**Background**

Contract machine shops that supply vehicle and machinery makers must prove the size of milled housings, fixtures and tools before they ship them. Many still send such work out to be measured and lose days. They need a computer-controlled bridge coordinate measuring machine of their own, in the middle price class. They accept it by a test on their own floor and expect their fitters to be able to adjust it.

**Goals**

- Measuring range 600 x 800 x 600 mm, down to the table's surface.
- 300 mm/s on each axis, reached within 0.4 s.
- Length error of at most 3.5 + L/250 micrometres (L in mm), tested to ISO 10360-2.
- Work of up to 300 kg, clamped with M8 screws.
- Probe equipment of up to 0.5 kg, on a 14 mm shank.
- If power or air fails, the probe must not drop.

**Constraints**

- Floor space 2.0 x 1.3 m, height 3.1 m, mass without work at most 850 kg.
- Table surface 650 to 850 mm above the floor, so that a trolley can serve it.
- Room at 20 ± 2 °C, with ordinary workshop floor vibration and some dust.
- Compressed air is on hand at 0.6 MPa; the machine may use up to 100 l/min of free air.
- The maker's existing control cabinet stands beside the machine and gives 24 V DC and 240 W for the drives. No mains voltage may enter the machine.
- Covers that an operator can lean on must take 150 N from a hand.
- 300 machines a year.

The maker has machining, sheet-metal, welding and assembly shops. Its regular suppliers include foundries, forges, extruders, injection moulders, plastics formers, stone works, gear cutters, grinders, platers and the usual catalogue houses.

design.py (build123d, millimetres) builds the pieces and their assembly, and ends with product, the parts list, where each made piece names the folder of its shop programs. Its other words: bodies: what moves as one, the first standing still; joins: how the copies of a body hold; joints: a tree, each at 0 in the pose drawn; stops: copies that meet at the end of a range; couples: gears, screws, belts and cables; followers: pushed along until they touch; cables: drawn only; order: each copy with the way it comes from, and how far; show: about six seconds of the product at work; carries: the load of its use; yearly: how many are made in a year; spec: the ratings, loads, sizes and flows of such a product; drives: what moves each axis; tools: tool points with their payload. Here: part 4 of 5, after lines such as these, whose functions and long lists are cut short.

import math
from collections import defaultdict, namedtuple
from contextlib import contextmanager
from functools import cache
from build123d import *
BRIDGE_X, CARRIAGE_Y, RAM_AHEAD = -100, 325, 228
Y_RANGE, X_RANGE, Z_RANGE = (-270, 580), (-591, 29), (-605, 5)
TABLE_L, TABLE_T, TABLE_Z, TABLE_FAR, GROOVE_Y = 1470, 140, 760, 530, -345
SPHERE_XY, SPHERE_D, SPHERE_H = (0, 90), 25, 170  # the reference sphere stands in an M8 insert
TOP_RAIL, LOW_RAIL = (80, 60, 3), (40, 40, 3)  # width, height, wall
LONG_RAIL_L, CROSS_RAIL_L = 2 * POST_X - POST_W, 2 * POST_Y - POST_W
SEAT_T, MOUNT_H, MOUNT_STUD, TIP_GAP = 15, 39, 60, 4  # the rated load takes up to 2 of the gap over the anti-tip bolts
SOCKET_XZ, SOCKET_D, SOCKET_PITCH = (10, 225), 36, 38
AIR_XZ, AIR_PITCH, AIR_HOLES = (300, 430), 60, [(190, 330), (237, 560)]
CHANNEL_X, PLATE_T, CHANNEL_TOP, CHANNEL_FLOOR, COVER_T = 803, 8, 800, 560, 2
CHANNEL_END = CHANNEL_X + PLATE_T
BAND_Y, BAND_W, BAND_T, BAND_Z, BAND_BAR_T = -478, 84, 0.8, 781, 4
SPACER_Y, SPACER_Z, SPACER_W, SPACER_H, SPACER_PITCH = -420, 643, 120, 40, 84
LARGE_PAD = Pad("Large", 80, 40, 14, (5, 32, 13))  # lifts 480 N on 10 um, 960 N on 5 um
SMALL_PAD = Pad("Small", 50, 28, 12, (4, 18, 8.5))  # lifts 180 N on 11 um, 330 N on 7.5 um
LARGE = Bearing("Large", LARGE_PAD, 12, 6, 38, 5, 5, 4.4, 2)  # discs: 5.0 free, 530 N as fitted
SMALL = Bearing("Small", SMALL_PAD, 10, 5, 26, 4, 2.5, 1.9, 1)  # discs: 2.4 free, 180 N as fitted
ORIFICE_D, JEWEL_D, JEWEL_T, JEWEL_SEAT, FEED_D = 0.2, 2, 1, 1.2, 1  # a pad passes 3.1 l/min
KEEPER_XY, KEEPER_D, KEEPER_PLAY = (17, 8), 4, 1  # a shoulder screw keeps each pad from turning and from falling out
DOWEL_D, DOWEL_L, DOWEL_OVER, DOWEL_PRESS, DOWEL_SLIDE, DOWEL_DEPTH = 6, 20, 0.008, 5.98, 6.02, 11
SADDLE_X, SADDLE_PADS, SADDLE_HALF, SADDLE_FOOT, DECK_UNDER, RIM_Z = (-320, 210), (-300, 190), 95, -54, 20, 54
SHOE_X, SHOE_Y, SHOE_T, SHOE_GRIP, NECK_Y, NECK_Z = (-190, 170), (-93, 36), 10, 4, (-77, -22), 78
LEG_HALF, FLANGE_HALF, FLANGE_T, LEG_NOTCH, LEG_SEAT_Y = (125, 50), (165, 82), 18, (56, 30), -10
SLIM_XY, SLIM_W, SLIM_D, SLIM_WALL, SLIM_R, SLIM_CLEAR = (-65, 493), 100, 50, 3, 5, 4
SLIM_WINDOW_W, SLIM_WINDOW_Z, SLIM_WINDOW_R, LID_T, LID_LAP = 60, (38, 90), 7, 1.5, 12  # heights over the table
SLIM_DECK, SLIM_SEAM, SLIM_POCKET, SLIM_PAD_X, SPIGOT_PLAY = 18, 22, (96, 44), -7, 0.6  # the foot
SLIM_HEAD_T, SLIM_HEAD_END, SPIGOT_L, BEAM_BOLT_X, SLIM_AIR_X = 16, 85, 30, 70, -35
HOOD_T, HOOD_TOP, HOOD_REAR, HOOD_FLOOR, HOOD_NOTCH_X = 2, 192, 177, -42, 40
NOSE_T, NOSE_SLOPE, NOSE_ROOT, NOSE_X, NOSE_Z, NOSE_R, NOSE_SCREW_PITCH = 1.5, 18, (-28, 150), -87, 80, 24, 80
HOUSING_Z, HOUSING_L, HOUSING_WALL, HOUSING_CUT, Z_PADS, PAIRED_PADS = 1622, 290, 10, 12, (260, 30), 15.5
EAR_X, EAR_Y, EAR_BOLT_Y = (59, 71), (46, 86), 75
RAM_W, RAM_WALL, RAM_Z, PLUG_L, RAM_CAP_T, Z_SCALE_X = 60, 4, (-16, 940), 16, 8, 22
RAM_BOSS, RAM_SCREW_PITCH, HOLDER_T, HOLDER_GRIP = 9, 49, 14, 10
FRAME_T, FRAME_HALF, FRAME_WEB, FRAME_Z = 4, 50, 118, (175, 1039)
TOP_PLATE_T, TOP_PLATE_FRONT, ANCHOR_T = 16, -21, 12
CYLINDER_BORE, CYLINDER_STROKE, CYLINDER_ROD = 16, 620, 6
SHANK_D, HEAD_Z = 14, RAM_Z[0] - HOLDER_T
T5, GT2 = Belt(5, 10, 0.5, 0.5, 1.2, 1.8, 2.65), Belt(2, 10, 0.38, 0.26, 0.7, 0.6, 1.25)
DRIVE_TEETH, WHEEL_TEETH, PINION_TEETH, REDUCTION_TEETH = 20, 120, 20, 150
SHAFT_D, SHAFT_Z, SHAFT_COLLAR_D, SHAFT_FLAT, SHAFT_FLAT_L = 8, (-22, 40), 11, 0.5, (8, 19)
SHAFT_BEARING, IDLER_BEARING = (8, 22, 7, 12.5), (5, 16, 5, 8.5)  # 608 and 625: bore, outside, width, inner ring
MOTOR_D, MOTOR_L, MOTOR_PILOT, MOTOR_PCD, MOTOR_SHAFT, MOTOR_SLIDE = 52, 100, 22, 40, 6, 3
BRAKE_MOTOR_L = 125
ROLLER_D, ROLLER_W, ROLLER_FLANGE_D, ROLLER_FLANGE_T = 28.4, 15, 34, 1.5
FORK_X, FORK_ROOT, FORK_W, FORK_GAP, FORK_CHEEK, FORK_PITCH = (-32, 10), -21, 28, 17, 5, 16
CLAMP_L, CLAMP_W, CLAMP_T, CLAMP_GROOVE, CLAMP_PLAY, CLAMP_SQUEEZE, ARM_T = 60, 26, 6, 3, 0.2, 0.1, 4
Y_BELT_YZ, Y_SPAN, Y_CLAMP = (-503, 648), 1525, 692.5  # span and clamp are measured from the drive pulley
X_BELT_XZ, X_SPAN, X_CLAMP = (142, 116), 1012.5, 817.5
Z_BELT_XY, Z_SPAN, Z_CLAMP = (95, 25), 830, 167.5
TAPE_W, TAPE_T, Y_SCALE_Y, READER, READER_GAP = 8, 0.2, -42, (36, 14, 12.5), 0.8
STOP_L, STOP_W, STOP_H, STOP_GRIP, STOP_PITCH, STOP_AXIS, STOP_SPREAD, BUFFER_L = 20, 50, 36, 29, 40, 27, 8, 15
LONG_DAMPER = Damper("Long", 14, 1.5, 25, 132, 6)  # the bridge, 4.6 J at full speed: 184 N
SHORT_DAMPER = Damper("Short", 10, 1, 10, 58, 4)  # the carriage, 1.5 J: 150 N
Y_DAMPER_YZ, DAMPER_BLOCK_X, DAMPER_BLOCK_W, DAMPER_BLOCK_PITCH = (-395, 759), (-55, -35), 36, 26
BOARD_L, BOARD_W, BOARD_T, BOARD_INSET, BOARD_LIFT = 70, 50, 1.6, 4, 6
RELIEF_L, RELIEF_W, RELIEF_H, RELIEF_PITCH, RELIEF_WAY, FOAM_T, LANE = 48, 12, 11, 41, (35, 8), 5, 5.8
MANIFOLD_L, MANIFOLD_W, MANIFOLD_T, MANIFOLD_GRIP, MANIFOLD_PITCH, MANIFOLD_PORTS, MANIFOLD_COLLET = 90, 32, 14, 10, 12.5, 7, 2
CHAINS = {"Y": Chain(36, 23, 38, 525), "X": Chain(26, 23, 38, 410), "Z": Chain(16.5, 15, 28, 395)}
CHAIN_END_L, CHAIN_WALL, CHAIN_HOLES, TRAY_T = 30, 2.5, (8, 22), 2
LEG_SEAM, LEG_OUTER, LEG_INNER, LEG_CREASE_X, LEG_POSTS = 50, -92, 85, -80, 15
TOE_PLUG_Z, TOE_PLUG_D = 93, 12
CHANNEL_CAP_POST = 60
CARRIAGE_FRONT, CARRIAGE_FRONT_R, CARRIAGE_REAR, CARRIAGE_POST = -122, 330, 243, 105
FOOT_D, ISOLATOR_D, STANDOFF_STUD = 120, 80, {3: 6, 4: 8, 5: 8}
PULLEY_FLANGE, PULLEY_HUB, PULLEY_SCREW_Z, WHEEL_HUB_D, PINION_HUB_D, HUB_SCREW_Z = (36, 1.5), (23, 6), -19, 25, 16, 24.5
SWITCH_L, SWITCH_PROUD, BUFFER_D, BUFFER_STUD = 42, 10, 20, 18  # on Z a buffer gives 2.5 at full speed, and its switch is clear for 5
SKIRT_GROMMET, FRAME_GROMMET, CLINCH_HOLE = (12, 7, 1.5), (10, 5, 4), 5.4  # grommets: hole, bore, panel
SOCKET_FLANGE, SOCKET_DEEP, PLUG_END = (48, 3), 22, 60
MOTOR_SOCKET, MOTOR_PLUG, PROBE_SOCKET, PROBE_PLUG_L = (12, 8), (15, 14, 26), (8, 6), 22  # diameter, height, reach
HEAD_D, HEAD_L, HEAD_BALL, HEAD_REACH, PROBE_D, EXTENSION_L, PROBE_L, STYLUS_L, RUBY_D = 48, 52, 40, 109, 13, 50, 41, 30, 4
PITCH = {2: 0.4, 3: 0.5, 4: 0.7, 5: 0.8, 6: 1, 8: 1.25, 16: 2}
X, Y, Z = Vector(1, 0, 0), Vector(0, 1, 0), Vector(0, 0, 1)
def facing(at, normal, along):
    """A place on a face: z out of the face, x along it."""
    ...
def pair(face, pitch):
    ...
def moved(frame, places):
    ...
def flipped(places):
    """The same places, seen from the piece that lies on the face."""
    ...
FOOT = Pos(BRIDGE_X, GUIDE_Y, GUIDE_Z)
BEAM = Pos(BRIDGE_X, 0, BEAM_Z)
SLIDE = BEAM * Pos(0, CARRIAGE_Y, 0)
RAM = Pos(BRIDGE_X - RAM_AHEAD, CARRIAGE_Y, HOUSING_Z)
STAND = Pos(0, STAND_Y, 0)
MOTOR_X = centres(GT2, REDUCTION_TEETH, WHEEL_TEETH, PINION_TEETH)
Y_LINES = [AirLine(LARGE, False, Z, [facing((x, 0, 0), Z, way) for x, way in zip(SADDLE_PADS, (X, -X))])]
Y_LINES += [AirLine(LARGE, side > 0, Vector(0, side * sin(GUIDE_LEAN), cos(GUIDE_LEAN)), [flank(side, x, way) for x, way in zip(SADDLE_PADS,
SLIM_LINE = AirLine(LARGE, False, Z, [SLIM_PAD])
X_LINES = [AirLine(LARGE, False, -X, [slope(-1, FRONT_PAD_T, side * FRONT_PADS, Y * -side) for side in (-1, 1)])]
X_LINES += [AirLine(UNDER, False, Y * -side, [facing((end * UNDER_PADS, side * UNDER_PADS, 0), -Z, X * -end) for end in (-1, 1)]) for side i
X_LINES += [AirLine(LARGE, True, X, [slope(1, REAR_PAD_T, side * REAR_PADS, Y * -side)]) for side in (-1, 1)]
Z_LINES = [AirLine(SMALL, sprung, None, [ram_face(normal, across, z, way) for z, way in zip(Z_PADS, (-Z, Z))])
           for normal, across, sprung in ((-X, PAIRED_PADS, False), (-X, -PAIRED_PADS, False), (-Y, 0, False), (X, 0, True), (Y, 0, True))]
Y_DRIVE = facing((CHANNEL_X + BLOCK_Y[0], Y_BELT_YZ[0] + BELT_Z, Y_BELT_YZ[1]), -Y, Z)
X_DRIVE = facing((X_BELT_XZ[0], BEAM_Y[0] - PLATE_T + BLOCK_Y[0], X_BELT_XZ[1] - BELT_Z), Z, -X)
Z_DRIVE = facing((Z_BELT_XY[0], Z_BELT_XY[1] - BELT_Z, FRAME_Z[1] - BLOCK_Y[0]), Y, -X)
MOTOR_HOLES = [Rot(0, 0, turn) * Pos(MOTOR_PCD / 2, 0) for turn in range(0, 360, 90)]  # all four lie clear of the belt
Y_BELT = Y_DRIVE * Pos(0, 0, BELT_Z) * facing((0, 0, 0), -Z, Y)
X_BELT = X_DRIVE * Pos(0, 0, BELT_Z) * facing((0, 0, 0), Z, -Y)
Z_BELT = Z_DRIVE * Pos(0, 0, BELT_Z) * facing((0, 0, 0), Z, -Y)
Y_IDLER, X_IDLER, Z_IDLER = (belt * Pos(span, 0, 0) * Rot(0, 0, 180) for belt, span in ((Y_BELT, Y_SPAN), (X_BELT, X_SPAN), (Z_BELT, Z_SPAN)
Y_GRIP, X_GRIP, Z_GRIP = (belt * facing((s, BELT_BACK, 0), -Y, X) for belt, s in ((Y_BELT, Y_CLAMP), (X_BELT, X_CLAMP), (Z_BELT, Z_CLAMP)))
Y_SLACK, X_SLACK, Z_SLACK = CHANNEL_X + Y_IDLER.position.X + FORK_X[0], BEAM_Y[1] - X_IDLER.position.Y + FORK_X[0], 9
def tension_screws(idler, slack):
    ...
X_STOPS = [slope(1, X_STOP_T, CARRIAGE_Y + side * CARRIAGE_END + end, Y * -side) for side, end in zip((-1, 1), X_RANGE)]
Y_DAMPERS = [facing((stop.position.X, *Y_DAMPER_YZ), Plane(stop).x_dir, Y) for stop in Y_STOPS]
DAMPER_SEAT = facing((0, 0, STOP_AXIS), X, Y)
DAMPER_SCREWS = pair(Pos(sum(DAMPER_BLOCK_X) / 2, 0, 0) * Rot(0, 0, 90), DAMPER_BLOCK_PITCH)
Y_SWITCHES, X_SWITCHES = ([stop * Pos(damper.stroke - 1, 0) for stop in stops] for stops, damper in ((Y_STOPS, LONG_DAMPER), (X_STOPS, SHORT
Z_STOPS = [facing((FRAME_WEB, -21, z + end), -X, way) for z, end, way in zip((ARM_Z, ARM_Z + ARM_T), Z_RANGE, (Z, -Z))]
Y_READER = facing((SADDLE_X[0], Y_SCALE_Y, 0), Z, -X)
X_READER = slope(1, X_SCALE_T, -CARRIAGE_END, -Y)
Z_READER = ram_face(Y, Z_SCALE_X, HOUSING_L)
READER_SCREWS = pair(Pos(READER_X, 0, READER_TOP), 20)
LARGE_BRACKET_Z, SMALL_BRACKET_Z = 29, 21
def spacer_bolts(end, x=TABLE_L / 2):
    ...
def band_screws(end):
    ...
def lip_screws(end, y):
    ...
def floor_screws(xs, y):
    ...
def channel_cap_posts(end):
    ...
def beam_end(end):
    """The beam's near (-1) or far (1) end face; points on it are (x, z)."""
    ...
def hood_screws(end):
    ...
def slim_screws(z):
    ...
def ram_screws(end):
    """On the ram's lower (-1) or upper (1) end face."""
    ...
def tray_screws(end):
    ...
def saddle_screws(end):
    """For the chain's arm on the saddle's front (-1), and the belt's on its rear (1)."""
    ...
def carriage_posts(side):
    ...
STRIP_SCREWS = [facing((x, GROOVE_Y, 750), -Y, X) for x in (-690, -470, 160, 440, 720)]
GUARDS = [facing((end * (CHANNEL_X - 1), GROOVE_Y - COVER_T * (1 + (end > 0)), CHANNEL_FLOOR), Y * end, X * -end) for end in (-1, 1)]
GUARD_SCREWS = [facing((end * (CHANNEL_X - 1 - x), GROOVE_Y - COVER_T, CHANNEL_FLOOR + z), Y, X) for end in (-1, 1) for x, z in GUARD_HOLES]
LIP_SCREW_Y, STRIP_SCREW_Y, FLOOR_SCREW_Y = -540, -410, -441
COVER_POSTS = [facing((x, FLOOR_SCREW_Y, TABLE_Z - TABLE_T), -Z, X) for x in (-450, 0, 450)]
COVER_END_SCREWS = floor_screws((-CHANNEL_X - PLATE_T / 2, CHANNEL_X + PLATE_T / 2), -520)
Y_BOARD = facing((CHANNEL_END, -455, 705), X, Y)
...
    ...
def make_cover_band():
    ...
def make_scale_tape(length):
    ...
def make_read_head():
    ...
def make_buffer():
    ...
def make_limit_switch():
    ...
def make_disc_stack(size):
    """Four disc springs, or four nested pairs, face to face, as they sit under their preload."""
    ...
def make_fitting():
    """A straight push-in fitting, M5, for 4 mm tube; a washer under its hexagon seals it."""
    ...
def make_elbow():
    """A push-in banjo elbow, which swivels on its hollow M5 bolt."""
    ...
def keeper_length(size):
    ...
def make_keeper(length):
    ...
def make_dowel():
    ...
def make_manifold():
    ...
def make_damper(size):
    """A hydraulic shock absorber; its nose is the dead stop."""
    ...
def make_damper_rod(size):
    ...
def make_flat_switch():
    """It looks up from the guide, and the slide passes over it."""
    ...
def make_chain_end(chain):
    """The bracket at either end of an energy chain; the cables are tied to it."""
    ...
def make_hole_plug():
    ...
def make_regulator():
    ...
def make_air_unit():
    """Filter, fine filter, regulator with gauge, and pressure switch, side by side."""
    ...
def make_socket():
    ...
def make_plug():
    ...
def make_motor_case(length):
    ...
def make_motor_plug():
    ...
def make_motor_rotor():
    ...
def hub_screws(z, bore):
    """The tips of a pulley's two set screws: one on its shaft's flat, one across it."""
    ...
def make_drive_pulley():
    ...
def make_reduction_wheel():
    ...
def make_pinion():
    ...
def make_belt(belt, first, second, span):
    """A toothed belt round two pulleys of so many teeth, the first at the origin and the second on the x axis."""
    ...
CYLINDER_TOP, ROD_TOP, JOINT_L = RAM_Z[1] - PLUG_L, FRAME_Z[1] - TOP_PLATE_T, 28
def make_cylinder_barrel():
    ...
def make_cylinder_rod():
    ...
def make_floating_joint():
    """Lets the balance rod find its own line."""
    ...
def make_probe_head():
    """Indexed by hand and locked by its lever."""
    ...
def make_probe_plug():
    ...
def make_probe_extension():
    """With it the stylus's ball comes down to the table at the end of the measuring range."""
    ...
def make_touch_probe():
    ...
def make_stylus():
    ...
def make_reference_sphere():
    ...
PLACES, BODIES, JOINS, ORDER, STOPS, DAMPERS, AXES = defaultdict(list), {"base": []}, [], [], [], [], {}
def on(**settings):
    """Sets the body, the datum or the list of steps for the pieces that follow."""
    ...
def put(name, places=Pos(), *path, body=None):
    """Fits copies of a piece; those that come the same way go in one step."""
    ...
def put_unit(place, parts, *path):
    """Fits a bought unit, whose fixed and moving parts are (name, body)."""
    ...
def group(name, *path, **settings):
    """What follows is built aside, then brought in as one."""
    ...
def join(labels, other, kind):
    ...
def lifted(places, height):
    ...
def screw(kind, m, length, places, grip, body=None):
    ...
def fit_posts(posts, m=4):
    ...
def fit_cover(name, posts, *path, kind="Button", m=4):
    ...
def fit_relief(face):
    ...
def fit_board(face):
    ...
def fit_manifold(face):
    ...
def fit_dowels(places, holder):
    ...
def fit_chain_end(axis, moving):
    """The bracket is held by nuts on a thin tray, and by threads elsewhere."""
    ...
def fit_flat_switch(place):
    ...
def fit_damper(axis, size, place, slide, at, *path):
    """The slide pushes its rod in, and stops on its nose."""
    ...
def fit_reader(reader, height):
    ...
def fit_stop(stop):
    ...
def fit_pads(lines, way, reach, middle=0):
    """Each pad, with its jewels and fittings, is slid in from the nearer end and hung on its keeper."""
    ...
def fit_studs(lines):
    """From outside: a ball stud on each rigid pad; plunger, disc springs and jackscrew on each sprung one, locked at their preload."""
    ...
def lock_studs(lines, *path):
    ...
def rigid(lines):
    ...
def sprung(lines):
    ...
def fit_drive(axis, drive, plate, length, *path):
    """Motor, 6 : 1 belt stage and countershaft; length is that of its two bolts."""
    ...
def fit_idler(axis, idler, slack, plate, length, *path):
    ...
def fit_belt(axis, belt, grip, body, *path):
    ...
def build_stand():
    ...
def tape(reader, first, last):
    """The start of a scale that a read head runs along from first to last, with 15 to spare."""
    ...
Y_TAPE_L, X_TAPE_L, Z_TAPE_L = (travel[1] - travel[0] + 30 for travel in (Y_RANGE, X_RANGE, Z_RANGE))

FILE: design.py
def build_table(isolators):
    table = put("Granite table", Pos(), 200)
    for isolator in isolators:
        join(table, isolator, "rests")
    join(put("Table insert", INSERTS, 30), table, "glue")
    # The three scales lie on a yielding adhesive and are bonded fast at one end only
    join(put("Y scale", FOOT * tape(Y_READER, -Y_RANGE[0], -Y_RANGE[1]), 20), table, "glue")
    top, outer, inner = Y_LINES
    # The outer flank's studs go in last, so the saddle slides on with its springs slack
    with group("saddle", X * 1300, body="bridge", datum=FOOT):
        saddle = put("Saddle")
        fit_pads(Y_LINES, X, 150)
        fit_studs([top, inner])
        fit_dowels(SADDLE_DOWELS, saddle)
        put("Y belt arm", Pos(), X * 100)
        screw("Cap", 4, 12, saddle_screws(1), ARM_T)
        join(put("Band glide", GLIDES, -140), saddle, "glue")
        fit_reader(Y_READER, LARGE_BRACKET_Z)
        fit_manifold(Y_MANIFOLD)
    with on(body="bridge", datum=FOOT):
        fit_studs([outer])
        with group("Y chain arm", Y * -100):
            put("Y chain arm")
            fit_chain_end("Y", True)
        screw("Cap", 4, 12, saddle_screws(-1), ARM_T)
    with group("Y chain tray", Z * -20, Y * -150):
        put("Y chain tray")
        fit_chain_end("Y", False)
    screw("Button", 4, 8, Y_TRAY_SCREWS, TRAY_T)
    for place in Y_SWITCHES:
        fit_flat_switch(place)
    for end, name in ((-1, "Front"), (1, "Rear")):
        put("Channel spacer", facing((end * TABLE_L / 2, SPACER_Y, SPACER_Z), X * end, Y), 30)
        put(f"{name} channel plate", Pos(), X * end * 30)
        screw("Cap", 8, 90, spacer_bolts(end, CHANNEL_X), PLATE_T)
    fit_drive("Y", Y_DRIVE, PLATE_T, 20, Y * -200)
    fit_idler("Y", Y_IDLER, Y_SLACK, PLATE_T, 25, X * 10, Y * -100)
    fit_belt("Y", Y_BELT, Y_GRIP, "bridge", Y * -100)
    fit_board(Y_BOARD)
    fit_relief(TABLE_RELIEF)
    with on(body="bridge", datum=FOOT):
        shoe = put("Shoe", Pos(), 50)
        screw("Cap", 6, 16, SHOE_SCREWS, SHOE_GRIP)
        fit_dowels(SHOE_DOWELS, shoe)
    return saddle


def close_channel(saddle):
    put("Cover band", Pos(), X * -1700)
    for end in (-1, 1):
        put("Band bar", facing((end * (CHANNEL_X + PLATE_T / 2), BAND_Y, BAND_Z + BAND_T), Z, Y), 30)
        screw("Button", 4, 12, band_screws(end), BAND_T + BAND_BAR_T)
    put("Inner strip", Pos(), X * -1700)
    screw("Button", 4, 10, STRIP_SCREWS, COVER_T)
    screw("Button", 3, 8, lip_screws(-1, STRIP_SCREW_Y), COVER_T)
    for k, place in enumerate(GUARDS):
        with group(f"guard {k + 1}", Z * -200):
            guard = put("Channel guard", place)
            join(put("Clinch nut", flipped(lifted(GUARD_SCREWS[2 * k:2 * k + 2], -COVER_T)), 10), guard, "press")
    screw("Black", 4, 8, GUARD_SCREWS, COVER_T)
    for at, place in zip(Y_RANGE, Y_DAMPERS):
        fit_damper("Y", LONG_DAMPER, place, saddle, at, -170)
        put("Damper nut", flipped([place * Pos(0, 0, abs(place.position.X) - CHANNEL_END)]), 20)


def build_bridge():
    with on(datum=FOOT):
        leg = put("Wide leg", Pos(), 50)
        screw("Cap", 8, 35, LEG_BOLTS, FLANGE_T)
        fit_dowels(LEG_DOWELS, leg)
    with group("beam", Z * 100):
        beam = put("Beam")
        join(put("X scale", Pos(0, CARRIAGE_Y, 0) * tape(X_READER, -X_RANGE[0], -X_RANGE[1]), 20), beam, "glue")
        with on(body="carriage", datum=SLIDE):
            with group("carriage", Y * 400):
                carriage = put("Carriage")
                fit_pads(X_LINES, Y, 150)
                fit_studs(rigid(X_LINES))
                fit_dowels(moved(SLIDE.inverse() * RAM, CARRIAGE_DOWELS), carriage)
                fit_manifold(X_MANIFOLD)
            fit_studs(sprung(X_LINES))
            put("X belt arm", Pos(), Plane(X_LINES[-1].pads[0]).z_dir * 60)
            screw("Cap", 4, 12, X_ARM_SCREWS, ARM_T)
            with group("X chain arm", X * 80):
                put("X chain arm")
                fit_chain_end("X", True)
            screw("Cap", 4, 12, X_CHAIN_ARM_SCREWS, ARM_T)
            fit_reader(X_READER, LARGE_BRACKET_Z)
        for k, (at, stop, switch) in enumerate(zip(X_RANGE, X_STOPS, X_SWITCHES), 1):
            fit_flat_switch(switch)
            with group(f"damper block {k}", Plane(stop).z_dir * 60):
                put("Damper block", stop)
                fit_damper("X", SHORT_DAMPER, stop * DAMPER_SEAT, carriage, at, 40)
                put("Small lock nut", stop * Pos(DAMPER_BLOCK_X[1], 0) * DAMPER_SEAT, 55)
            screw("Cap", 4, 35, moved(stop, DAMPER_SCREWS), STOP_GRIP)
        with group("slim head", Z * -50):
            fit_dowels(SLIM_DOWELS, put("Slim leg head"))
        screw("Cap", 8, 30, SLIM_BOLTS, SLIM_HEAD_T)
        with group("slim leg", Z * -60):
            put("Slim leg")
            put("Slim leg ballast", Pos(), Z * -700)
            screw("Button", 5, 10, BALLAST_SCREWS, SLIM_WALL + 0.05)
            with group("slim foot", Z * -60):
                put("Slim leg foot")
                fit_pads([SLIM_LINE], Z, 50)
                fit_studs([SLIM_LINE])
            screw("Button", 5, 10, slim_screws(SLIM_SCREW_Z[1]), SLIM_WALL + 0.05)
        screw("Button", 5, 10, slim_screws(SLIM_SCREW_Z[0]), SLIM_WALL + 0.05)
    with on(datum=FOOT):
        screw("Cap", 8, 30, BEAM_BOLTS, FLANGE_T)
    for end, name in ((-1, "Near"), (1, "Far")):
        put(f"{name} beam plate", Pos(), Y * end * 30)
        screw("Cap", 6, 20, beam_end(end)(*BEAM_END_XZ), PLATE_T)
    put("Belt guard", Pos(), X * 100)
    screw("Cap", 4, 12, SHELF_SCREWS, PLATE_T)
    with group("X chain tray", Z * -60):
        put("X chain tray")
        fit_chain_end("X", False)
    screw("Button", 4, 10, tray_screws(-1) + tray_screws(1), TRAY_T)
    fit_drive("X", X_DRIVE, PLATE_T, 20, Y * -100)
    fit_idler("X", X_IDLER, X_SLACK, PLATE_T, 25, Y * -10, Z * 100)
    fit_belt("X", X_BELT, X_GRIP, "carriage", Z * 100)
    fit_board(X_BOARD)
    fit_posts([(BEAM_TIE_POST, 50)])
    with on(body="carriage", datum=SLIDE):
        fit_relief(CARRIAGE_RELIEF)

def build_z_axis():
    housing = put("Z housing")
    fit_dowels(HOUSING_DOWELS, housing)
    fit_manifold(Z_MANIFOLD)
    fit_pads(Z_LINES, Z, 120, HOUSING_L / 2)
    fit_studs(rigid(Z_LINES))
    with group("ram", Z * 400, body="ram"):
        ram = put("Ram")
        with group("balance", Z * 750):
            put("Ram cap")
            put_unit(Pos(), [("Balance cylinder", None), ("Balance rod", "carriage")], -150)
        screw("Cap", 4, 20, ram_screws(1)[:2], RAM_CAP_T)
        join(put("Z scale", tape(Z_READER, -Z_RANGE[0], -Z_RANGE[1]), 20), ram, "glue")
        arm = put("Z belt arm", Pos(), X * 120)
        screw("Cap", 4, 20, ram_screws(1)[2:], RAM_CAP_T + ARM_T)
        fit_chain_end("Z", True)
    fit_studs(sprung(Z_LINES))
    fit_reader(Z_READER, SMALL_BRACKET_Z)
    with group("Z frame", X * 150):
        frame = put("Z frame")
        join(put("Frame grommet", FRAME_WAYS, 10), frame, "snap")
        STOPS.extend({"joint": "Z", "at": at, "between": [arm, fit_stop(stop)]} for at, stop in zip(Z_RANGE, Z_STOPS))
        put("Idler anchor", Pos(), X * -80)
        screw("Cap", 5, 12, ANCHOR_SCREWS, FRAME_T)
        fit_idler("Z", Z_IDLER, Z_SLACK, ANCHOR_T, 30, Z * 12, X * -80)
        fit_board(Z_BOARD)
        fit_chain_end("Z", False)
        put("Balance regulator", REGULATOR, 20)
        screw("Cap", 4, 10, REGULATOR_SCREWS, FRAME_T)
    screw("Cap", 6, 16, FRAME_BOLTS, FRAME_T)
    put("Nut M6", Pos(0, 0, ROD_TOP - JOINT_L - 5.2), 25)
    put("Floating joint", Pos(0, 0, ROD_TOP), 60)
    put("Top plate", Pos(), 50)
    screw("Cap", 5, 12, sum(TOP_SCREWS, []), FRAME_T)
    put("Nut M6", Pos(0, 0, FRAME_Z[1]), 15)
    fit_drive("Z", Z_DRIVE, TOP_PLATE_T, 25, Z * 100)
    fit_belt("Z", Z_BELT, Z_GRIP, "ram", Y * -40, X * -42, Y * -150)
    fit_cover("Rear tower cover", tower_posts(1), X * 200)


def square_axes():
    """With the whole machine afloat, the rigid studs are set and locked."""
    for body, datum, lines in (("bridge", FOOT, Y_LINES), ("carriage", SLIDE, X_LINES), ("carriage", RAM, Z_LINES)):
        with on(body=body, datum=datum):
            lock_studs(rigid(lines))
    with on(body="bridge", datum=BEAM):
        lock_studs([SLIM_LINE], Y * 60)
        put("Slim leg lid", SLIM_WINDOW, 20)
        screw("Button", 3, 6, moved(SLIM_WINDOW, LID_SCREWS), LID_T)


def fit_covers():
    with on(body="carriage", datum=RAM):
        fit_cover("Front tower cover", tower_posts(-1), X * -200)
    with on(body="bridge", datum=BEAM):
        with group("hood", Y * 1100):
            hood = put("Hood")
            join(put("Clinch nut", [place * Pos(0, 0, -HOOD_T) * Rot(180, 0, 0) for place in NOSE_SCREWS], 10), hood, "press")
            put("Hood nose", Pos(), Y * 1100)
            screw("Black", 4, 6, NOSE_SCREWS, NOSE_T)
        screw("Black", 4, 8, [place for end in (-1, 1) for row in hood_screws(end) for place in row], HOOD_T)
    with on(body="carriage", datum=RAM):
        for side, name in ((-1, "Near"), (1, "Far")):
            fit_cover(f"{name} carriage cover", [(post, CARRIAGE_POST) for post in carriage_posts(side)], Y * side * 175, X * -450, m=5)
    fit_posts([(post, TABLE_Z - TABLE_T - CHANNEL_FLOOR) for post in COVER_POSTS])
    put("Side cover", Pos(), Y * -150)
    screw("Button", 3, 8, lip_screws(-1, LIP_SCREW_Y) + lip_screws(1, LIP_SCREW_Y), COVER_T)
    screw("Button", 4, 10, COVER_END_SCREWS + floor_screws([post.position.X for post in COVER_POSTS], FLOOR_SCREW_Y), COVER_T)
    for end, name in ((-1, "Front"), (1, "Rear")):
        fit_cover(f"{name} channel cap", [(post, CHANNEL_CAP_POST) for post in channel_cap_posts(end)], X * end * 100, kind="Black")
    with on(body="bridge", datum=FOOT):
        for way, name, places in ((-1, "Outer", OUTER_POSTS), (1, "Inner", INNER_POSTS)):
            fit_cover(f"{name} leg cover", [(post, LEG_POSTS) for post in places], Y * way * 200)
        join(put("Hole plug", toe_plug(), 15), "Outer leg cover-1", "snap")
    with on(body="bridge", datum=BEAM):
        for end, name in ((-1, "Near"), (1, "Far")):
            fit_cover(f"{name} beam cap", beam_cap_posts(end), Y * end * 200, kind="Black")


def fit_probe():
    head = Pos(0, 0, HEAD_Z)
    put("Probe holder", Pos(), -30)
    put("Cap screw M4x20", lifted(ram_screws(-1), HOLDER_GRIP), 40)
    with group("probe head", Z * -60):
        socket = put("Probe head", head)
        join(put("Probe plug", head * Pos(0, 0, PLUG_L), 15), socket, "snap")
    screw("Set", 5, 20, [SHANK_SCREW], 20 - 0.015)
    put("Probe extension", head * Pos(0, 0, -HEAD_REACH), -15)
    put("Touch probe", head * Pos(0, 0, -HEAD_REACH - EXTENSION_L), -15)
    put("Stylus", head * Pos(0, 0, -HEAD_REACH - EXTENSION_L - PROBE_L), -10)


with on(datum=STAND):
    ISOLATORS = build_stand()
SADDLE = build_table(ISOLATORS)
with on(body="bridge", datum=BEAM):
    build_bridge()
with on(body="carriage", datum=RAM):
    with group("Z axis", X * -300):
        build_z_axis()
    screw("Cap", 6, 25, EAR_BOLTS, EAR_X[1] - EAR_X[0])
with on(body="ram", datum=RAM):
    fit_probe()
square_axes()
close_channel(SADDLE)
fit_covers()
put("Reference sphere", Pos(*SPHERE_XY, TABLE_Z), 20)

if __name__ == "__main__":
    assembly = Compound(children=[
        *[place * make_stand_leg() for place in PLACES["Stand leg"]],  # Stand leg
        *[place * make_rail(TOP_RAIL, LONG_RAIL_L, 20) for place in PLACES["Top long rail"]],  # Top long rail
        *[place * make_rail(LOW_RAIL, LONG_RAIL_L) for place in PLACES["Low long rail"]],  # Low long rail
        *[place * make_rail(TOP_RAIL, CROSS_RAIL_L) for place in PLACES["Top cross rail"]],  # Top cross rail
        *[place * make_rail(LOW_RAIL, CROSS_RAIL_L) for place in PLACES["Low cross rail"]],  # Low cross rail
        *[place * make_seat_plate() for place in PLACES["Seat plate"]],  # Seat plate
        *[place * make_mount(FOOT_D) for place in PLACES["Levelling foot"]],  # Levelling foot
        *[place * make_nut(16, 14.8) for place in PLACES["Mount lock nut"]],  # Mount lock nut
        *[place * make_mount(ISOLATOR_D) for place in PLACES["Isolator"]],  # Isolator
        *[place * make_mount(ISOLATOR_D) for place in PLACES["Far isolator"]],  # Far isolator
        *[place * make_hexagon_bolt(16, 70) for place in PLACES["Anti-tip bolt"]],  # Anti-tip bolt
        *[place * make_side_skirt(-1) for place in PLACES["Near skirt"]],  # Near skirt
        *[place * make_socket() for place in PLACES["Cable socket"]],  # Cable socket
        *[place * make_side_skirt(1) for place in PLACES["Far skirt"]],  # Far skirt
        *[place * make_grommet(*SKIRT_GROMMET) for place in PLACES["Skirt grommet"]],  # Skirt grommet
        *[place * make_air_unit() for place in PLACES["Air service unit"]],  # Air service unit
        *[place * make_end_skirt() for place in PLACES["End skirt"]],  # End skirt
        *[place * make_plug() for place in PLACES["Cable plug"]],  # Cable plug
        *[place * make_granite_table() for place in PLACES["Granite table"]],  # Granite table
        *[place * make_table_insert() for place in PLACES["Table insert"]],  # Table insert
        *[place * make_scale_tape(Y_TAPE_L) for place in PLACES["Y scale"]],  # Y scale
        *[place * make_saddle() for place in PLACES["Saddle"]],  # Saddle
        *[place * make_ball_stud(LARGE) for place in PLACES["Large ball stud"]],  # Large ball stud
        *[place * make_jackscrew(LARGE) for place in PLACES["Large jackscrew"]],  # Large jackscrew
        *[place * make_plunger(LARGE) for place in PLACES["Large plunger"]],  # Large plunger
        *[place * make_disc_stack(LARGE) for place in PLACES["Large disc springs"]],  # Large disc springs
        *[place * make_nut(LARGE.stud, LARGE.nut) for place in PLACES["Large lock nut"]],  # Large lock nut
        *[place * make_ring(ORIFICE_D, JEWEL_D, JEWEL_T) for place in PLACES["Orifice jewel"]],  # Orifice jewel
        *[place * make_pad(LARGE_PAD) for place in PLACES["Large air pad"]],  # Large air pad
        *[place * make_fitting() for place in PLACES["Air fitting"]],  # Air fitting
        *[place * make_elbow() for place in PLACES["Air elbow"]],  # Air elbow
        *[place * make_set_screw(5, 4) for place in PLACES["Port plug"]],  # Port plug
        *[place * make_keeper(keeper_length(LARGE)) for place in PLACES["Large keeper"]],  # Large keeper
        *[place * make_dowel() for place in PLACES["Dowel pin"]],  # Dowel pin
        *[place * make_y_belt_arm() for place in PLACES["Y belt arm"]],  # Y belt arm
        *[place * make_band_glide() for place in PLACES["Band glide"]],  # Band glide
        *[place * make_read_head() for place in PLACES["Read head"]],  # Read head
        *[place * make_reader_bracket() for place in PLACES["Reader bracket"]],  # Reader bracket
        *[place * make_manifold() for place in PLACES["Manifold"]],  # Manifold
        *[place * make_y_chain_arm() for place in PLACES["Y chain arm"]],  # Y chain arm
        *[place * make_y_chain_tray() for place in PLACES["Y chain tray"]],  # Y chain tray
        *[place * make_chain_end(CHAINS["Y"]) for place in PLACES["Y chain end"]],  # Y chain end
        *[place * make_flat_switch() for place in PLACES["Guide switch"]],  # Guide switch
        *[place * make_damper(LONG_DAMPER) for place in PLACES["Long damper"]],  # Long damper
        *[place * make_damper_rod(LONG_DAMPER) for place in PLACES["Long damper rod"]],  # Long damper rod
        *[place * make_nut(LONG_DAMPER.thread, 7) for place in PLACES["Damper nut"]],  # Damper nut
        *[place * make_stop_block() for place in PLACES["Stop block"]],  # Stop block
        *[place * make_limit_switch() for place in PLACES["Limit switch"]],  # Limit switch
        *[place * make_nut(8, 4) for place in PLACES["Switch nut"]],  # Switch nut
        *[place * make_buffer() for place in PLACES["Buffer"]],  # Buffer
        *[place * make_channel_spacer() for place in PLACES["Channel spacer"]],  # Channel spacer
        *[place * make_channel_plate(-1) for place in PLACES["Front channel plate"]],  # Front channel plate
        *[place * make_channel_plate(1) for place in PLACES["Rear channel plate"]],  # Rear channel plate
        *[place * make_drive_housing() for place in PLACES["Drive housing"]],  # Drive housing
        *[place * make_ring(SHAFT_BEARING[3], *SHAFT_BEARING[1:3]) for place in PLACES["Shaft bearing outer ring"]],  # Shaft bearing outer ring
        *[place * make_ring(SHAFT_BEARING[0], SHAFT_BEARING[3], SHAFT_BEARING[2]) for place in PLACES["Shaft bearing inner ring"]],  # Shaft bearing inner ring
        *[place * make_countershaft() for place in PLACES["Countershaft"]],  # Countershaft
        *[place * make_ring(SHAFT_D + 0.05, 12, 1) for place in PLACES["Shaft shim"]],  # Shaft shim
        *[place * make_drive_pulley() for place in PLACES["Drive pulley"]],  # Drive pulley
        *[place * make_reduction_wheel() for place in PLACES["Reduction wheel"]],  # Reduction wheel
        *[place * make_motor_case(MOTOR_L) for place in PLACES["Servo motor"]],  # Servo motor
        *[place * make_motor_rotor() for place in PLACES["Servo rotor"]],  # Servo rotor
        *[place * make_motor_case(BRAKE_MOTOR_L) for place in PLACES["Brake motor"]],  # Brake motor
        *[place * make_motor_rotor() for place in PLACES["Brake rotor"]],  # Brake rotor
        *[place * make_motor_plug() for place in PLACES["Motor plug"]],  # Motor plug
        *[place * make_pinion() for place in PLACES["Motor pinion"]],  # Motor pinion
        *[place * make_belt(GT2, WHEEL_TEETH, PINION_TEETH, MOTOR_X) for place in PLACES["Reduction belt"]],  # Reduction belt
        *[place * make_nut(5, 2.7) for place in PLACES["Tension lock nut"]],  # Tension lock nut
        *[place * make_idler_fork() for place in PLACES["Idler fork"]],  # Idler fork
        *[place * make_idler_roller() for place in PLACES["Idler roller"]],  # Idler roller
        *[place * make_ring(IDLER_BEARING[3], *IDLER_BEARING[1:3]) for place in PLACES["Idler bearing outer ring"]],  # Idler bearing outer ring
        *[place * make_ring(IDLER_BEARING[0], IDLER_BEARING[3], IDLER_BEARING[2]) for place in PLACES["Idler bearing inner ring"]],  # Idler bearing inner ring
        *[place * make_ring(5.1, 8, ROLLER_W - 2 * IDLER_BEARING[2]) for place in PLACES["Bearing spacer"]],  # Bearing spacer
        *[place * make_ring(5, 8, 1) for place in PLACES["Shim ring"]],  # Shim ring
        *[place * make_nylon_nut() for place in PLACES["Axle nut"]],  # Axle nut
        *[place * make_belt(T5, DRIVE_TEETH, DRIVE_TEETH, Y_SPAN) for place in PLACES["Y belt"]],  # Y belt
        *[place * make_belt_clamp() for place in PLACES["Belt clamp"]],  # Belt clamp
        *[place * make_standoff(3, BOARD_LIFT) for place in PLACES["Board post"]],  # Board post
        *[place * make_axis_board() for place in PLACES["Axis board"]],  # Axis board
        *[place * make_cable_clamp() for place in PLACES["Cable clamp"]],  # Cable clamp
        *[place * make_foam_strip() for place in PLACES["Foam strip"]],  # Foam strip
        *[place * make_cover_band() for place in PLACES["Cover band"]],  # Cover band
        *[place * make_band_bar() for place in PLACES["Band bar"]],  # Band bar
        *[place * make_shoe() for place in PLACES["Shoe"]],  # Shoe
        *[place * make_inner_strip() for place in PLACES["Inner strip"]],  # Inner strip
        *[place * make_channel_guard() for place in PLACES["Channel guard"]],  # Channel guard
        *[place * make_clinch_nut() for place in PLACES["Clinch nut"]],  # Clinch nut
        *[place * make_wide_leg() for place in PLACES["Wide leg"]],  # Wide leg
        *[place * make_beam() for place in PLACES["Beam"]],  # Beam
        *[place * make_scale_tape(X_TAPE_L) for place in PLACES["X scale"]],  # X scale
        *[place * make_carriage() for place in PLACES["Carriage"]],  # Carriage
        *[place * make_x_belt_arm() for place in PLACES["X belt arm"]],  # X belt arm
        *[place * make_x_chain_arm() for place in PLACES["X chain arm"]],  # X chain arm
        *[place * make_x_chain_tray() for place in PLACES["X chain tray"]],  # X chain tray
        *[place * make_chain_end(CHAINS["X"]) for place in PLACES["X chain end"]],  # X chain end
        *[place * make_damper_block() for place in PLACES["Damper block"]],  # Damper block
        *[place * make_damper(SHORT_DAMPER) for place in PLACES["Short damper"]],  # Short damper
        *[place * make_damper_rod(SHORT_DAMPER) for place in PLACES["Short damper rod"]],  # Short damper rod
        *[place * make_slim_leg_head() for place in PLACES["Slim leg head"]],  # Slim leg head
        *[place * make_slim_leg() for place in PLACES["Slim leg"]],  # Slim leg
        *[place * make_slim_leg_ballast() for place in PLACES["Slim leg ballast"]],  # Slim leg ballast
        *[place * make_slim_leg_foot() for place in PLACES["Slim leg foot"]],  # Slim leg foot
        *[place * make_beam_plate(-1) for place in PLACES["Near beam plate"]],  # Near beam plate
        *[place * make_beam_plate(1) for place in PLACES["Far beam plate"]],  # Far beam plate
        *[place * make_belt_guard() for place in PLACES["Belt guard"]],  # Belt guard
        *[place * make_belt(T5, DRIVE_TEETH, DRIVE_TEETH, X_SPAN) for place in PLACES["X belt"]],  # X belt
        *[place * make_slim_leg_lid() for place in PLACES["Slim leg lid"]],  # Slim leg lid
        *[place * make_z_housing() for place in PLACES["Z housing"]],  # Z housing
        *[place * make_ball_stud(SMALL) for place in PLACES["Small ball stud"]],  # Small ball stud
        *[place * make_jackscrew(SMALL) for place in PLACES["Small jackscrew"]],  # Small jackscrew
        *[place * make_plunger(SMALL) for place in PLACES["Small plunger"]],  # Small plunger
        *[place * make_disc_stack(SMALL) for place in PLACES["Small disc springs"]],  # Small disc springs
        *[place * make_nut(SMALL.stud, SMALL.nut) for place in PLACES["Small lock nut"]],  # Small lock nut
        *[place * make_pad(SMALL_PAD) for place in PLACES["Small air pad"]],  # Small air pad
        *[place * make_keeper(keeper_length(SMALL)) for place in PLACES["Small keeper"]],  # Small keeper
        *[place * make_ram() for place in PLACES["Ram"]],  # Ram
        *[place * make_ram_cap() for place in PLACES["Ram cap"]],  # Ram cap
        *[place * make_cylinder_barrel() for place in PLACES["Balance cylinder"]],  # Balance cylinder
        *[place * make_cylinder_rod() for place in PLACES["Balance rod"]],  # Balance rod
        *[place * make_scale_tape(Z_TAPE_L) for place in PLACES["Z scale"]],  # Z scale
        *[place * make_z_belt_arm() for place in PLACES["Z belt arm"]],  # Z belt arm
        *[place * make_chain_end(CHAINS["Z"]) for place in PLACES["Z chain end"]],  # Z chain end
        *[place * make_z_frame() for place in PLACES["Z frame"]],  # Z frame
        *[place * make_grommet(*FRAME_GROMMET) for place in PLACES["Frame grommet"]],  # Frame grommet
        *[place * make_idler_anchor() for place in PLACES["Idler anchor"]],  # Idler anchor
        *[place * make_regulator() for place in PLACES["Balance regulator"]],  # Balance regulator
        *[place * make_floating_joint() for place in PLACES["Floating joint"]],  # Floating joint
        *[place * make_top_plate() for place in PLACES["Top plate"]],  # Top plate
        *[place * make_belt(T5, DRIVE_TEETH, DRIVE_TEETH, Z_SPAN) for place in PLACES["Z belt"]],  # Z belt
        *[place * make_tower_cover(-1) for place in PLACES["Front tower cover"]],  # Front tower cover
        *[place * make_tower_cover(1) for place in PLACES["Rear tower cover"]],  # Rear tower cover
        *[place * make_probe_holder() for place in PLACES["Probe holder"]],  # Probe holder
        *[place * make_probe_head() for place in PLACES["Probe head"]],  # Probe head
        *[place * make_probe_plug() for place in PLACES["Probe plug"]],  # Probe plug
        *[place * make_probe_extension() for place in PLACES["Probe extension"]],  # Probe extension
        *[place * make_touch_probe() for place in PLACES["Touch probe"]],  # Touch probe
        *[place * make_stylus() for place in PLACES["Stylus"]],  # Stylus
        *[place * make_hood() for place in PLACES["Hood"]],  # Hood
        *[place * make_hood_nose() for place in PLACES["Hood nose"]],  # Hood nose
        *[place * make_carriage_cover(-1) for place in PLACES["Near carriage cover"]],  # Near carriage cover
        *[place * make_carriage_cover(1) for place in PLACES["Far carriage cover"]],  # Far carriage cover
        *[place * make_side_cover() for place in PLACES["Side cover"]],  # Side cover
        *[place * make_channel_cap(-1) for place in PLACES["Front channel cap"]],  # Front channel cap
        *[place * make_channel_cap(1) for place in PLACES["Rear channel cap"]],  # Rear channel cap
        *[place * make_leg_cover(-1) for place in PLACES["Outer leg cover"]],  # Outer leg cover
        *[place * make_leg_cover(1) for place in PLACES["Inner leg cover"]],  # Inner leg cover
        *[place * make_hole_plug() for place in PLACES["Hole plug"]],  # Hole plug
        *[place * make_beam_cap(-1) for place in PLACES["Near beam cap"]],  # Near beam cap
        *[place * make_beam_cap(1) for place in PLACES["Far beam cap"]],  # Far beam cap
        *[place * make_reference_sphere() for place in PLACES["Reference sphere"]],  # Reference sphere
        *[place * make_button_screw(4, 6) for place in PLACES["Black screw M4x6"]],  # Black screw M4x6
        *[place * make_button_screw(4, 8) for place in PLACES["Black screw M4x8"]],  # Black screw M4x8
        *[place * make_button_screw(5, 8) for place in PLACES["Black screw M5x8"]],  # Black screw M5x8
        *[place * make_button_screw(3, 6) for place in PLACES["Button screw M3x6"]],  # Button screw M3x6
        *[place * make_button_screw(3, 8) for place in PLACES["Button screw M3x8"]],  # Button screw M3x8
        *[place * make_button_screw(4, 8) for place in PLACES["Button screw M4x8"]],  # Button screw M4x8
        *[place * make_button_screw(4, 10) for place in PLACES["Button screw M4x10"]],  # Button screw M4x10
        *[place * make_button_screw(4, 12) for place in PLACES["Button screw M4x12"]],  # Button screw M4x12
        *[place * make_button_screw(5, 10) for place in PLACES["Button screw M5x10"]],  # Button screw M5x10
        *[place * make_cap_screw(3, 8) for place in PLACES["Cap screw M3x8"]],  # Cap screw M3x8
        *[place * make_cap_screw(3, 10) for place in PLACES["Cap screw M3x10"]],  # Cap screw M3x10
        *[place * make_cap_screw(3, 16) for place in PLACES["Cap screw M3x16"]],  # Cap screw M3x16
        *[place * make_cap_screw(4, 10) for place in PLACES["Cap screw M4x10"]],  # Cap screw M4x10
        *[place * make_cap_screw(4, 12) for place in PLACES["Cap screw M4x12"]],  # Cap screw M4x12
        *[place * make_cap_screw(4, 16) for place in PLACES["Cap screw M4x16"]],  # Cap screw M4x16
        *[place * make_cap_screw(4, 20) for place in PLACES["Cap screw M4x20"]],  # Cap screw M4x20
        *[place * make_cap_screw(4, 35) for place in PLACES["Cap screw M4x35"]],  # Cap screw M4x35
        *[place * make_cap_screw(5, 12) for place in PLACES["Cap screw M5x12"]],  # Cap screw M5x12
        *[place * make_cap_screw(5, 20) for place in PLACES["Cap screw M5x20"]],  # Cap screw M5x20
        *[place * make_cap_screw(5, 25) for place in PLACES["Cap screw M5x25"]],  # Cap screw M5x25
        *[place * make_cap_screw(5, 30) for place in PLACES["Cap screw M5x30"]],  # Cap screw M5x30
        *[place * make_cap_screw(5, 35) for place in PLACES["Cap screw M5x35"]],  # Cap screw M5x35
        *[place * make_cap_screw(6, 16) for place in PLACES["Cap screw M6x16"]],  # Cap screw M6x16
        *[place * make_cap_screw(6, 20) for place in PLACES["Cap screw M6x20"]],  # Cap screw M6x20
        *[place * make_cap_screw(6, 25) for place in PLACES["Cap screw M6x25"]],  # Cap screw M6x25
        *[place * make_cap_screw(8, 30) for place in PLACES["Cap screw M8x30"]],  # Cap screw M8x30
        *[place * make_cap_screw(8, 35) for place in PLACES["Cap screw M8x35"]],  # Cap screw M8x35
        *[place * make_cap_screw(8, 90) for place in PLACES["Cap screw M8x90"]],  # Cap screw M8x90
        *[place * make_nut(3, 2.4) for place in PLACES["Nut M3"]],  # Nut M3
        *[place * make_nut(4, 3.2) for place in PLACES["Nut M4"]],  # Nut M4
        *[place * make_nut(6, 5.2) for place in PLACES["Nut M6"]],  # Nut M6
        *[place * make_set_screw(3, 5) for place in PLACES["Set screw M3x5"]],  # Set screw M3x5
        *[place * make_set_screw(4, 6) for place in PLACES["Set screw M4x6"]],  # Set screw M4x6
        *[place * make_set_screw(5, 20) for place in PLACES["Set screw M5x20"]],  # Set screw M5x20
        *[place * make_standoff(4, 15) for place in PLACES["Standoff M4x15"]],  # Standoff M4x15
        *[place * make_standoff(4, 25) for place in PLACES["Standoff M4x25"]],  # Standoff M4x25
        *[place * make_standoff(4, 45) for place in PLACES["Standoff M4x45"]],  # Standoff M4x45
        *[place * make_standoff(4, 50) for place in PLACES["Standoff M4x50"]],  # Standoff M4x50
        *[place * make_standoff(4, 60) for place in PLACES["Standoff M4x60"]],  # Standoff M4x60
        *[place * make_standoff(4, 75) for place in PLACES["Standoff M4x75"]],  # Standoff M4x75
        *[place * make_standoff(4, 80) for place in PLACES["Standoff M4x80"]],  # Standoff M4x80
        *[place * make_standoff(5, 105) for place in PLACES["Standoff M5x105"]],  # Standoff M5x105
    ])


# ---------------------------------------------------------------- pieces

WHITE, DARK, BLACK, ANODISED = "#e8e6e4 paint", "#2e2d2f paint", "#151517 plastic", "#606265 anodised aluminium"
ALUMINIUM, EXTRUSION, SHEET, CASTING = "aluminium 6061-T6", "aluminium 6063-T6", "aluminium 5052-H32", "aluminium A356"


def threads(places, d, start, end, male=False, pitch=None):
    return [{"male": male, "d": d, "pitch": pitch or PITCH[d], "from": point(place, start), "to": point(place, end)} for place in places]


def point(place, z=0):
    return [round(v, 3) for v in (place * Pos(0, 0, z)).position]


def stud_threads(lines, thick):
    """The studs' threads through a wall so thick."""
    return [thread for line in lines for thread in threads(line.pads, line.size.stud, line.size.wall, line.size.wall - thick, pitch=1)]


def made(material, finish, *names, **more):
    return {name: {"folder": name.lower().replace(" ", "_"), "material": material, "finish": finish, **more} for name in names}


def bought(name, sold_as, material=None, finish=None, grams=None, threads=None, **more):
    known = {"material": material, "finish": finish, "grams": grams, "threads": threads}
    return {name: {"bought": sold_as, **{key: value for key, value in known.items() if value}, **more}}


def bearing_pieces(size, grams):
    name, outside, keeper = size.name, size.stud - 2, keeper_length(size)
    stack = f"{4 * size.nested} disc springs DIN 2093 A, {outside} x {size.key + 0.2:g} x {outside / 20:g}{', in nested pairs' * (size.nested > 1)}, {outside * (0.1 + 0.2 * size.nested):.1f} high when free"
    return [
        made(ALUMINIUM, ANODISED, f"{name} air pad"),
        made("steel C45", "blackened steel", f"{name} ball stud", threads=threads([Pos()], size.stud, stud_profile(size)[2][1], stud_end(size), True, 1)),
        made("steel C45", "blackened steel", f"{name} jackscrew", threads=threads([Pos()], size.stud, size.collar + size.discs, stud_end(size), True, 1)),
        made("steel C45", "blackened steel", f"{name} plunger"),
        bought(f"{name} lock nut", f"ISO4035 M{size.stud}x1"),
        bought(f"{name} disc springs", f"stack of {stack}", "spring steel", "blackened steel", grams, flexible=True),
        bought(f"{name} keeper", f"shoulder screw {KEEPER_D} x {keeper}, M3, 12.9", "steel", "blackened steel", round(1.2 + keeper / 10, 1), threads([Pos()], 3, 0, -7, True))]


def damper_pieces(size, grams):
    sold_as = f"adjustable hydraulic shock absorber M{size.thread} x {size.pitch}, stroke {size.stroke}, with spring return"
    return [bought(f"{size.name} damper", sold_as, "steel", "blackened steel", grams[0], threads([Pos()], size.thread, 0, -size.length, True, size.pitch)),
            bought(f"{size.name} damper rod", sold_as, "steel", "chrome", grams[1])]


def chain_piece(axis, grams):
    width, height, radius, straights = CHAINS[axis]
    return bought(f"{axis} chain end", f"energy chain {width:g} x {height:g} outside, R{radius}, {round(straights + math.pi * radius, -1):g} long, with its two end brackets", "PA6", BLACK, grams)


def fasteners():
    standards = {"Cap": "ISO4762", "Button": "ISO7380", "Black": "ISO7380", "Set": "ISO4026"}
    for name in PLACES:
        kind, *words = name.split()
        if kind in standards:
            yield bought(name, f"{standards[kind]} {words[-1]}", finish="stainless steel" if kind == "Button" else None)
        elif kind == "Standoff":
            yield standoff(name, *map(int, words[0][1:].split("x")))


def standoff(name, m, length):
    both = threads([Pos()], m, 0, -STANDOFF_STUD[m], True) + threads([Pos()], m, length, length - standoff_depth(length))
    return bought(name, f"male-female hexagon standoff M{m} x {length} + {STANDOFF_STUD[m]}, steel", "steel", "zinc steel", round(length * m * m / 50, 1), both)


def motor_threads(length):
    return threads(MOTOR_HOLES, 4, 0, -10) + threads([Pos()], MOTOR_SOCKET[0], -length, -length - MOTOR_SOCKET[1], True, 1)


def hub_threads(z, bore, hub, m):
    return [thread for place, flat in zip(hub_screws(z, bore), (SHAFT_FLAT, 0)) for thread in threads([place], m, flat, (hub - bore) / 2 + flat)]


MOTOR = "DC servo motor 24 V 80 W, 0.25 N m, 3000 rpm, with encoder and M12 socket"
BRAKE_MOTOR = MOTOR + ", and spring-applied brake 24 V 0.4 N m"
PORT_THREAD = threads([Pos()], 5, 0, -4, True)
CYLINDER = f"low-friction air cylinder {CYLINDER_BORE} x {CYLINDER_STROKE}, with push-in elbow at the nose and a vent at the tail"
MOUNT_THREAD = threads([Pos()], 16, MOUNT_H, MOUNT_H + MOUNT_STUD, True)
PIECES = [
    made("mild steel S235", DARK, "Stand leg", "Top long rail", "Low long rail", "Top cross rail", "Low cross rail", "Seat plate"),
    made("mild steel S235", "zinc steel", "Slim leg ballast"),
    made("steel DC01", DARK, "Near skirt", "Far skirt", "End skirt", "Inner strip", "Channel guard"),
    made("steel DC01", WHITE, "Side cover"),
    made("stainless steel 303", "stainless steel", "Table insert", "Countershaft", "Band glide"),

    made(ALUMINIUM, "aluminium", "Channel spacer", "Band bar", "Slim leg head", "Near beam plate", "Far beam plate", "Ram cap", "Top plate",
         "Idler anchor", "Drive housing", "Idler roller", "Reader bracket", "Belt clamp", "Cable clamp"),
    made(ALUMINIUM, "aluminium", "Idler fork", threads=threads(tension_screws(Pos(), 0), 5, 0, FORK_X[0] - FORK_ROOT)),
    made(ALUMINIUM, "aluminium", "Stop block", threads=threads([SWITCH_SEAT], 8, 0, -STOP_L, pitch=1)),
    made(ALUMINIUM, "aluminium", "Damper block", threads=threads([DAMPER_SEAT], SHORT_DAMPER.thread, *DAMPER_BLOCK_X, pitch=SHORT_DAMPER.pitch)),
    *[made(ALUMINIUM, "aluminium", f"{name} channel plate", threads=threads([facing((0, *Y_DAMPER_YZ), X * end, Y)], LONG_DAMPER.thread, CHANNEL_X, CHANNEL_END, pitch=LONG_DAMPER.pitch)) for end, name in ((-1, "Front"), (1, "Rear"))],
    made(ALUMINIUM, "black anodised aluminium", "Shoe", "Probe holder"),
    made(ALUMINIUM, WHITE, "Slim leg foot", threads=stud_threads([SLIM_LINE], LARGE.wall - SLIM_DECK)),
    made(CASTING, "aluminium", "Saddle", threads=stud_threads(Y_LINES, LARGE.wall - DECK_UNDER)),
    made(CASTING, "aluminium", "Carriage", threads=stud_threads(X_LINES, LARGE.wall - DECK_UNDER)),
    made(CASTING, "aluminium", "Wide leg"),
    made(EXTRUSION, "aluminium", "Z housing", threads=stud_threads(Z_LINES, HOUSING_WALL)),
    made(EXTRUSION, ANODISED, "Beam"),
    made(EXTRUSION, "#3a3a3d anodised aluminium", "Ram"),
    made(EXTRUSION, WHITE, "Slim leg"),
    made(SHEET, "aluminium", "Z frame", "Belt guard", "Y chain tray", "X chain tray"),
    made(SHEET, WHITE, "Slim leg lid"),
    made("structural steel S355", "zinc steel", "Y belt arm", "X belt arm", "Z belt arm", "Y chain arm", "X chain arm"),
    made(SHEET, DARK, "Hood", "Hood nose"),
    made("ABS", WHITE, "Outer leg cover", "Inner leg cover", "Front tower cover", "Rear tower cover", "Near carriage cover", "Far carriage cover"),
    made("ABS", DARK, "Front channel cap", "Rear channel cap", "Near beam cap", "Far beam cap"),
    made("FR4", "green", "Axis board"),
    *bearing_pieces(LARGE, 1.8),
    *bearing_pieces(SMALL, 0.5),
    *damper_pieces(LONG_DAMPER, (110, 12)),
    *damper_pieces(SHORT_DAMPER, (24, 3)),
    *[chain_piece(axis, grams) for axis, grams in zip("YXZ", (7, 6, 3))],
    bought("Damper nut", f"ISO4035 M{LONG_DAMPER.thread}x{LONG_DAMPER.pitch}"),
    bought("Dowel pin", f"hardened dowel pin {DOWEL_D} m6 x {DOWEL_L}, steel, ISO 8734", "steel", "steel", 4.4),
    bought("Air fitting", "push-in pneumatic fitting M5, 4 mm tube, straight, 10 bar", "brass", "nickel", 7.6, PORT_THREAD),
    bought("Air elbow", "push-in pneumatic banjo elbow M5, 4 mm tube, 10 bar", "brass", "nickel", 9, PORT_THREAD),
    bought("Port plug", "flush port plug M5 x 4, with sealant", "brass", "nickel", 0.5, PORT_THREAD),
    bought("Hole plug", f"hole plug {TOE_PLUG_D} mm, flat head 15.5, panel 0.8 to 3.2", "PA6", BLACK, 0.6),
    bought("Orifice jewel", f"ruby orifice jewel {JEWEL_D} x {JEWEL_T}, bore {ORIFICE_D}", "ruby", "#a01830 plastic", 0.012),
    bought("Granite table", "granite machine table 1470 x 1040 x 140, grade 00, with dovetail guide", "granite", "#4a464c granite", 546000, [t for places, m, depth in TABLE_THREADS for t in threads(places, m, 0, -depth)]),
    bought("Levelling foot", "levelling foot M16 x 60, base 120, rubber pad, 1500 kg", "steel", "zinc steel", 900, MOUNT_THREAD),
    bought("Isolator", "elastomer machine mount M16 x 60, 80 across, 500 kg", "steel", "#2e2d2f paint", 500, MOUNT_THREAD),
    bought("Far isolator", "elastomer machine mount M16 x 60, 80 across, 700 kg", "steel", "#2e2d2f paint", 500, MOUNT_THREAD),
    bought("Mount lock nut", "ISO4032 M16"),
    bought("Anti-tip bolt", "ISO4017 M16x70"),
    bought("Cable socket", "flange socket size 28, hybrid, 55 signal contacts and 6 of 13 A", "aluminium", "blackened steel", 70, threads([Pos()], SOCKET_D, SOCKET_FLANGE[1] + 3, SOCKET_FLANGE[1] + 12, True, 1.5)),
    bought("Cable plug", "cable plug size 28, hybrid, 55 signal contacts and 6 of 13 A, keyed", "aluminium", "blackened steel", 110, threads([Pos()], SOCKET_D, SOCKET_FLANGE[1] + 3, SOCKET_FLANGE[1] + 12, pitch=1.5)),
    bought("Air service unit", "air service unit G1/4: shut-off valve, 5 um filter, 0.01 um filter, regulator 0.45 MPa with gauge, pressure switch 24 V", "aluminium", "#b9bcc0 paint", 850, threads(pair(Rot(0, 180, 0), AIR_PITCH), 5, 0, -10)),
    bought("Manifold", f"air manifold, {MANIFOLD_PORTS} push-in ports for 4 and 6 mm tube at {MANIFOLD_PITCH} pitch, with blanking plugs", "aluminium", "aluminium", 105),
    bought("Balance regulator", "precision relieving air regulator 0.01 to 0.4 MPa with pilot check valve", "aluminium", "#b9bcc0 paint", 140, threads(pair(Rot(0, 180, 0), 30), 4, 0, -10)),
    bought("Balance cylinder", CYLINDER, "stainless steel 304", "stainless steel", 230, threads([Pos()], 16, CYLINDER_TOP, CYLINDER_TOP + 17, True, 1.5)),
    bought("Balance rod", CYLINDER, "stainless steel 304", "chrome", 170, threads([Pos()], 6, ROD_TOP - JOINT_L - 6, ROD_TOP - JOINT_L + 10, True)),
    bought("Floating joint", "floating joint M6", "steel", "nickel", 40, threads([Pos()], 6, 0, TOP_PLATE_T + 8, True) + threads([Pos()], 6, -JOINT_L, 11 - JOINT_L)),
    bought("Cover band", f"guideway cover band {BAND_W} x {BAND_T}, coated fabric", "PVC", BLACK, 140, flexible=True),
    *[bought(f"{axis} scale", f"reflective steel tape scale, 20 um pitch, {TAPE_W} x {length}, self-adhesive", "stainless steel", "gold", round(length / 80)) for axis, length in zip("YXZ", (Y_TAPE_L, X_TAPE_L, Z_TAPE_L))],
    bought("Read head", "optical read head 5 V, 0.078 um, RS-422", "zinc", "blackened steel", 22, threads(READER_SCREWS, 3, 0, -7)),
    bought("Limit switch", f"inductive proximity sensor M8 x 1 x {SWITCH_L}, non-flush, 6 mm on all metals, 24 V, PNP, normally closed", "stainless steel", "nickel", 12, threads([Pos()], 8, SWITCH_PROUD - SWITCH_L, SWITCH_PROUD, True, 1)),
    bought("Switch nut", "ISO4035 M8x1"),
    bought("Guide switch", "flat inductive proximity sensor 52 x 30 x 14, 8 mm on all metals, 24 V, PNP, normally closed", "zinc", "blackened steel", 60),
    bought("Buffer", "rubber stop buffer 20 x 15, one stud M6 x 18, 130 N/mm", "rubber", "black rubber", 13, threads([Pos()], 6, 0, -BUFFER_STUD, True)),
    bought("Servo motor", MOTOR, "steel", "#202022 paint", 780, motor_threads(MOTOR_L)),
    bought("Servo rotor", MOTOR, "steel", "steel", 270),
    bought("Brake motor", BRAKE_MOTOR, "steel", "#202022 paint", 1030, motor_threads(BRAKE_MOTOR_L)),
    bought("Brake rotor", BRAKE_MOTOR, "steel", "steel", 270),
    bought("Motor plug", "angled cable plug M12, hybrid, 2 contacts of 12 A and 8 for signals, keyed", "zinc", "nickel", 18, threads([Pos()], MOTOR_SOCKET[0], 0, MOTOR_SOCKET[1], pitch=1)),
    bought("Motor pinion", "timing pulley GT2, 20 teeth, 10 mm belt, bore 6", "aluminium", "aluminium", 6, hub_threads(HUB_SCREW_Z, MOTOR_SHAFT, PINION_HUB_D, 3)),
    bought("Reduction wheel", "timing pulley GT2, 120 teeth, 10 mm belt, bore 8", "aluminium", "aluminium", 105, hub_threads(HUB_SCREW_Z, SHAFT_D, WHEEL_HUB_D, 4)),
    bought("Drive pulley", "flanged toothed pulley 21 T5/20-2, bored 8", "aluminium", "aluminium", 33.6, hub_threads(PULLEY_SCREW_Z, SHAFT_D, PULLEY_HUB[0], 4)),
    bought("Reduction belt", "timing belt GT2, 10 wide, endless, 300 long, 150 teeth", "rubber", "black rubber", 4, flexible=True),
    *[bought(f"{axis} belt", f"timing belt T5, 10 wide, steel cords, open, {2 * span + DRIVE_TEETH * T5.pitch:g} long", "TPU", "#d9d6c8 plastic", round(span / 22), flexible=True) for axis, span in zip("YXZ", (Y_SPAN, X_SPAN, Z_SPAN))],
    *[bought(f"{use} bearing {ring} ring", f"BEARING {number}") for use, number in (("Shaft", 608), ("Idler", 625)) for ring in ("outer", "inner")],
    bought("Shim ring", "shim ring 5 x 8 x 1, steel", "steel", "steel", 0.2),
    bought("Bearing spacer", "bearing spacer 5.1 x 8 x 5, steel", "steel", "steel", 1.2),
    bought("Shaft shim", "shim ring 8 x 12 x 1, steel", "steel", "steel", 0.5),
    bought("Axle nut", "ISO7040 M5"),
    bought("Clinch nut", "CLINCH M4"),
    *[bought(f"{name} grommet", f"push-fit grommet, hole {hole}, bore {bore}, groove {panel}", "rubber", "black rubber", 0.9, flexible=True) for name, (hole, bore, panel) in (("Skirt", SKIRT_GROMMET), ("Frame", FRAME_GROMMET))],
    bought("Foam strip", f"self-adhesive cellular rubber strip {RELIEF_W} x {FOAM_T}, {RELIEF_WAY[0]} long", "foam", "black rubber", 0.3),
    bought("Tension lock nut", "ISO4035 M5"),
    bought("Nut M3", "ISO4032 M3"),
    bought("Nut M4", "ISO4032 M4"),
    bought("Nut M6", "ISO4032 M6"),
    standoff("Board post", 3, BOARD_LIFT),
    bought("Probe head", "manual indexing probe head, shank 14 with socket, M8 probe mount", "aluminium", "#151517 paint", 260, threads([Pos()], 8, -HEAD_REACH, 7 - HEAD_REACH)),
    bought("Probe plug", "push-pull cable plug 12 mm, 5 contacts, keyed", "brass", "nickel", 10),
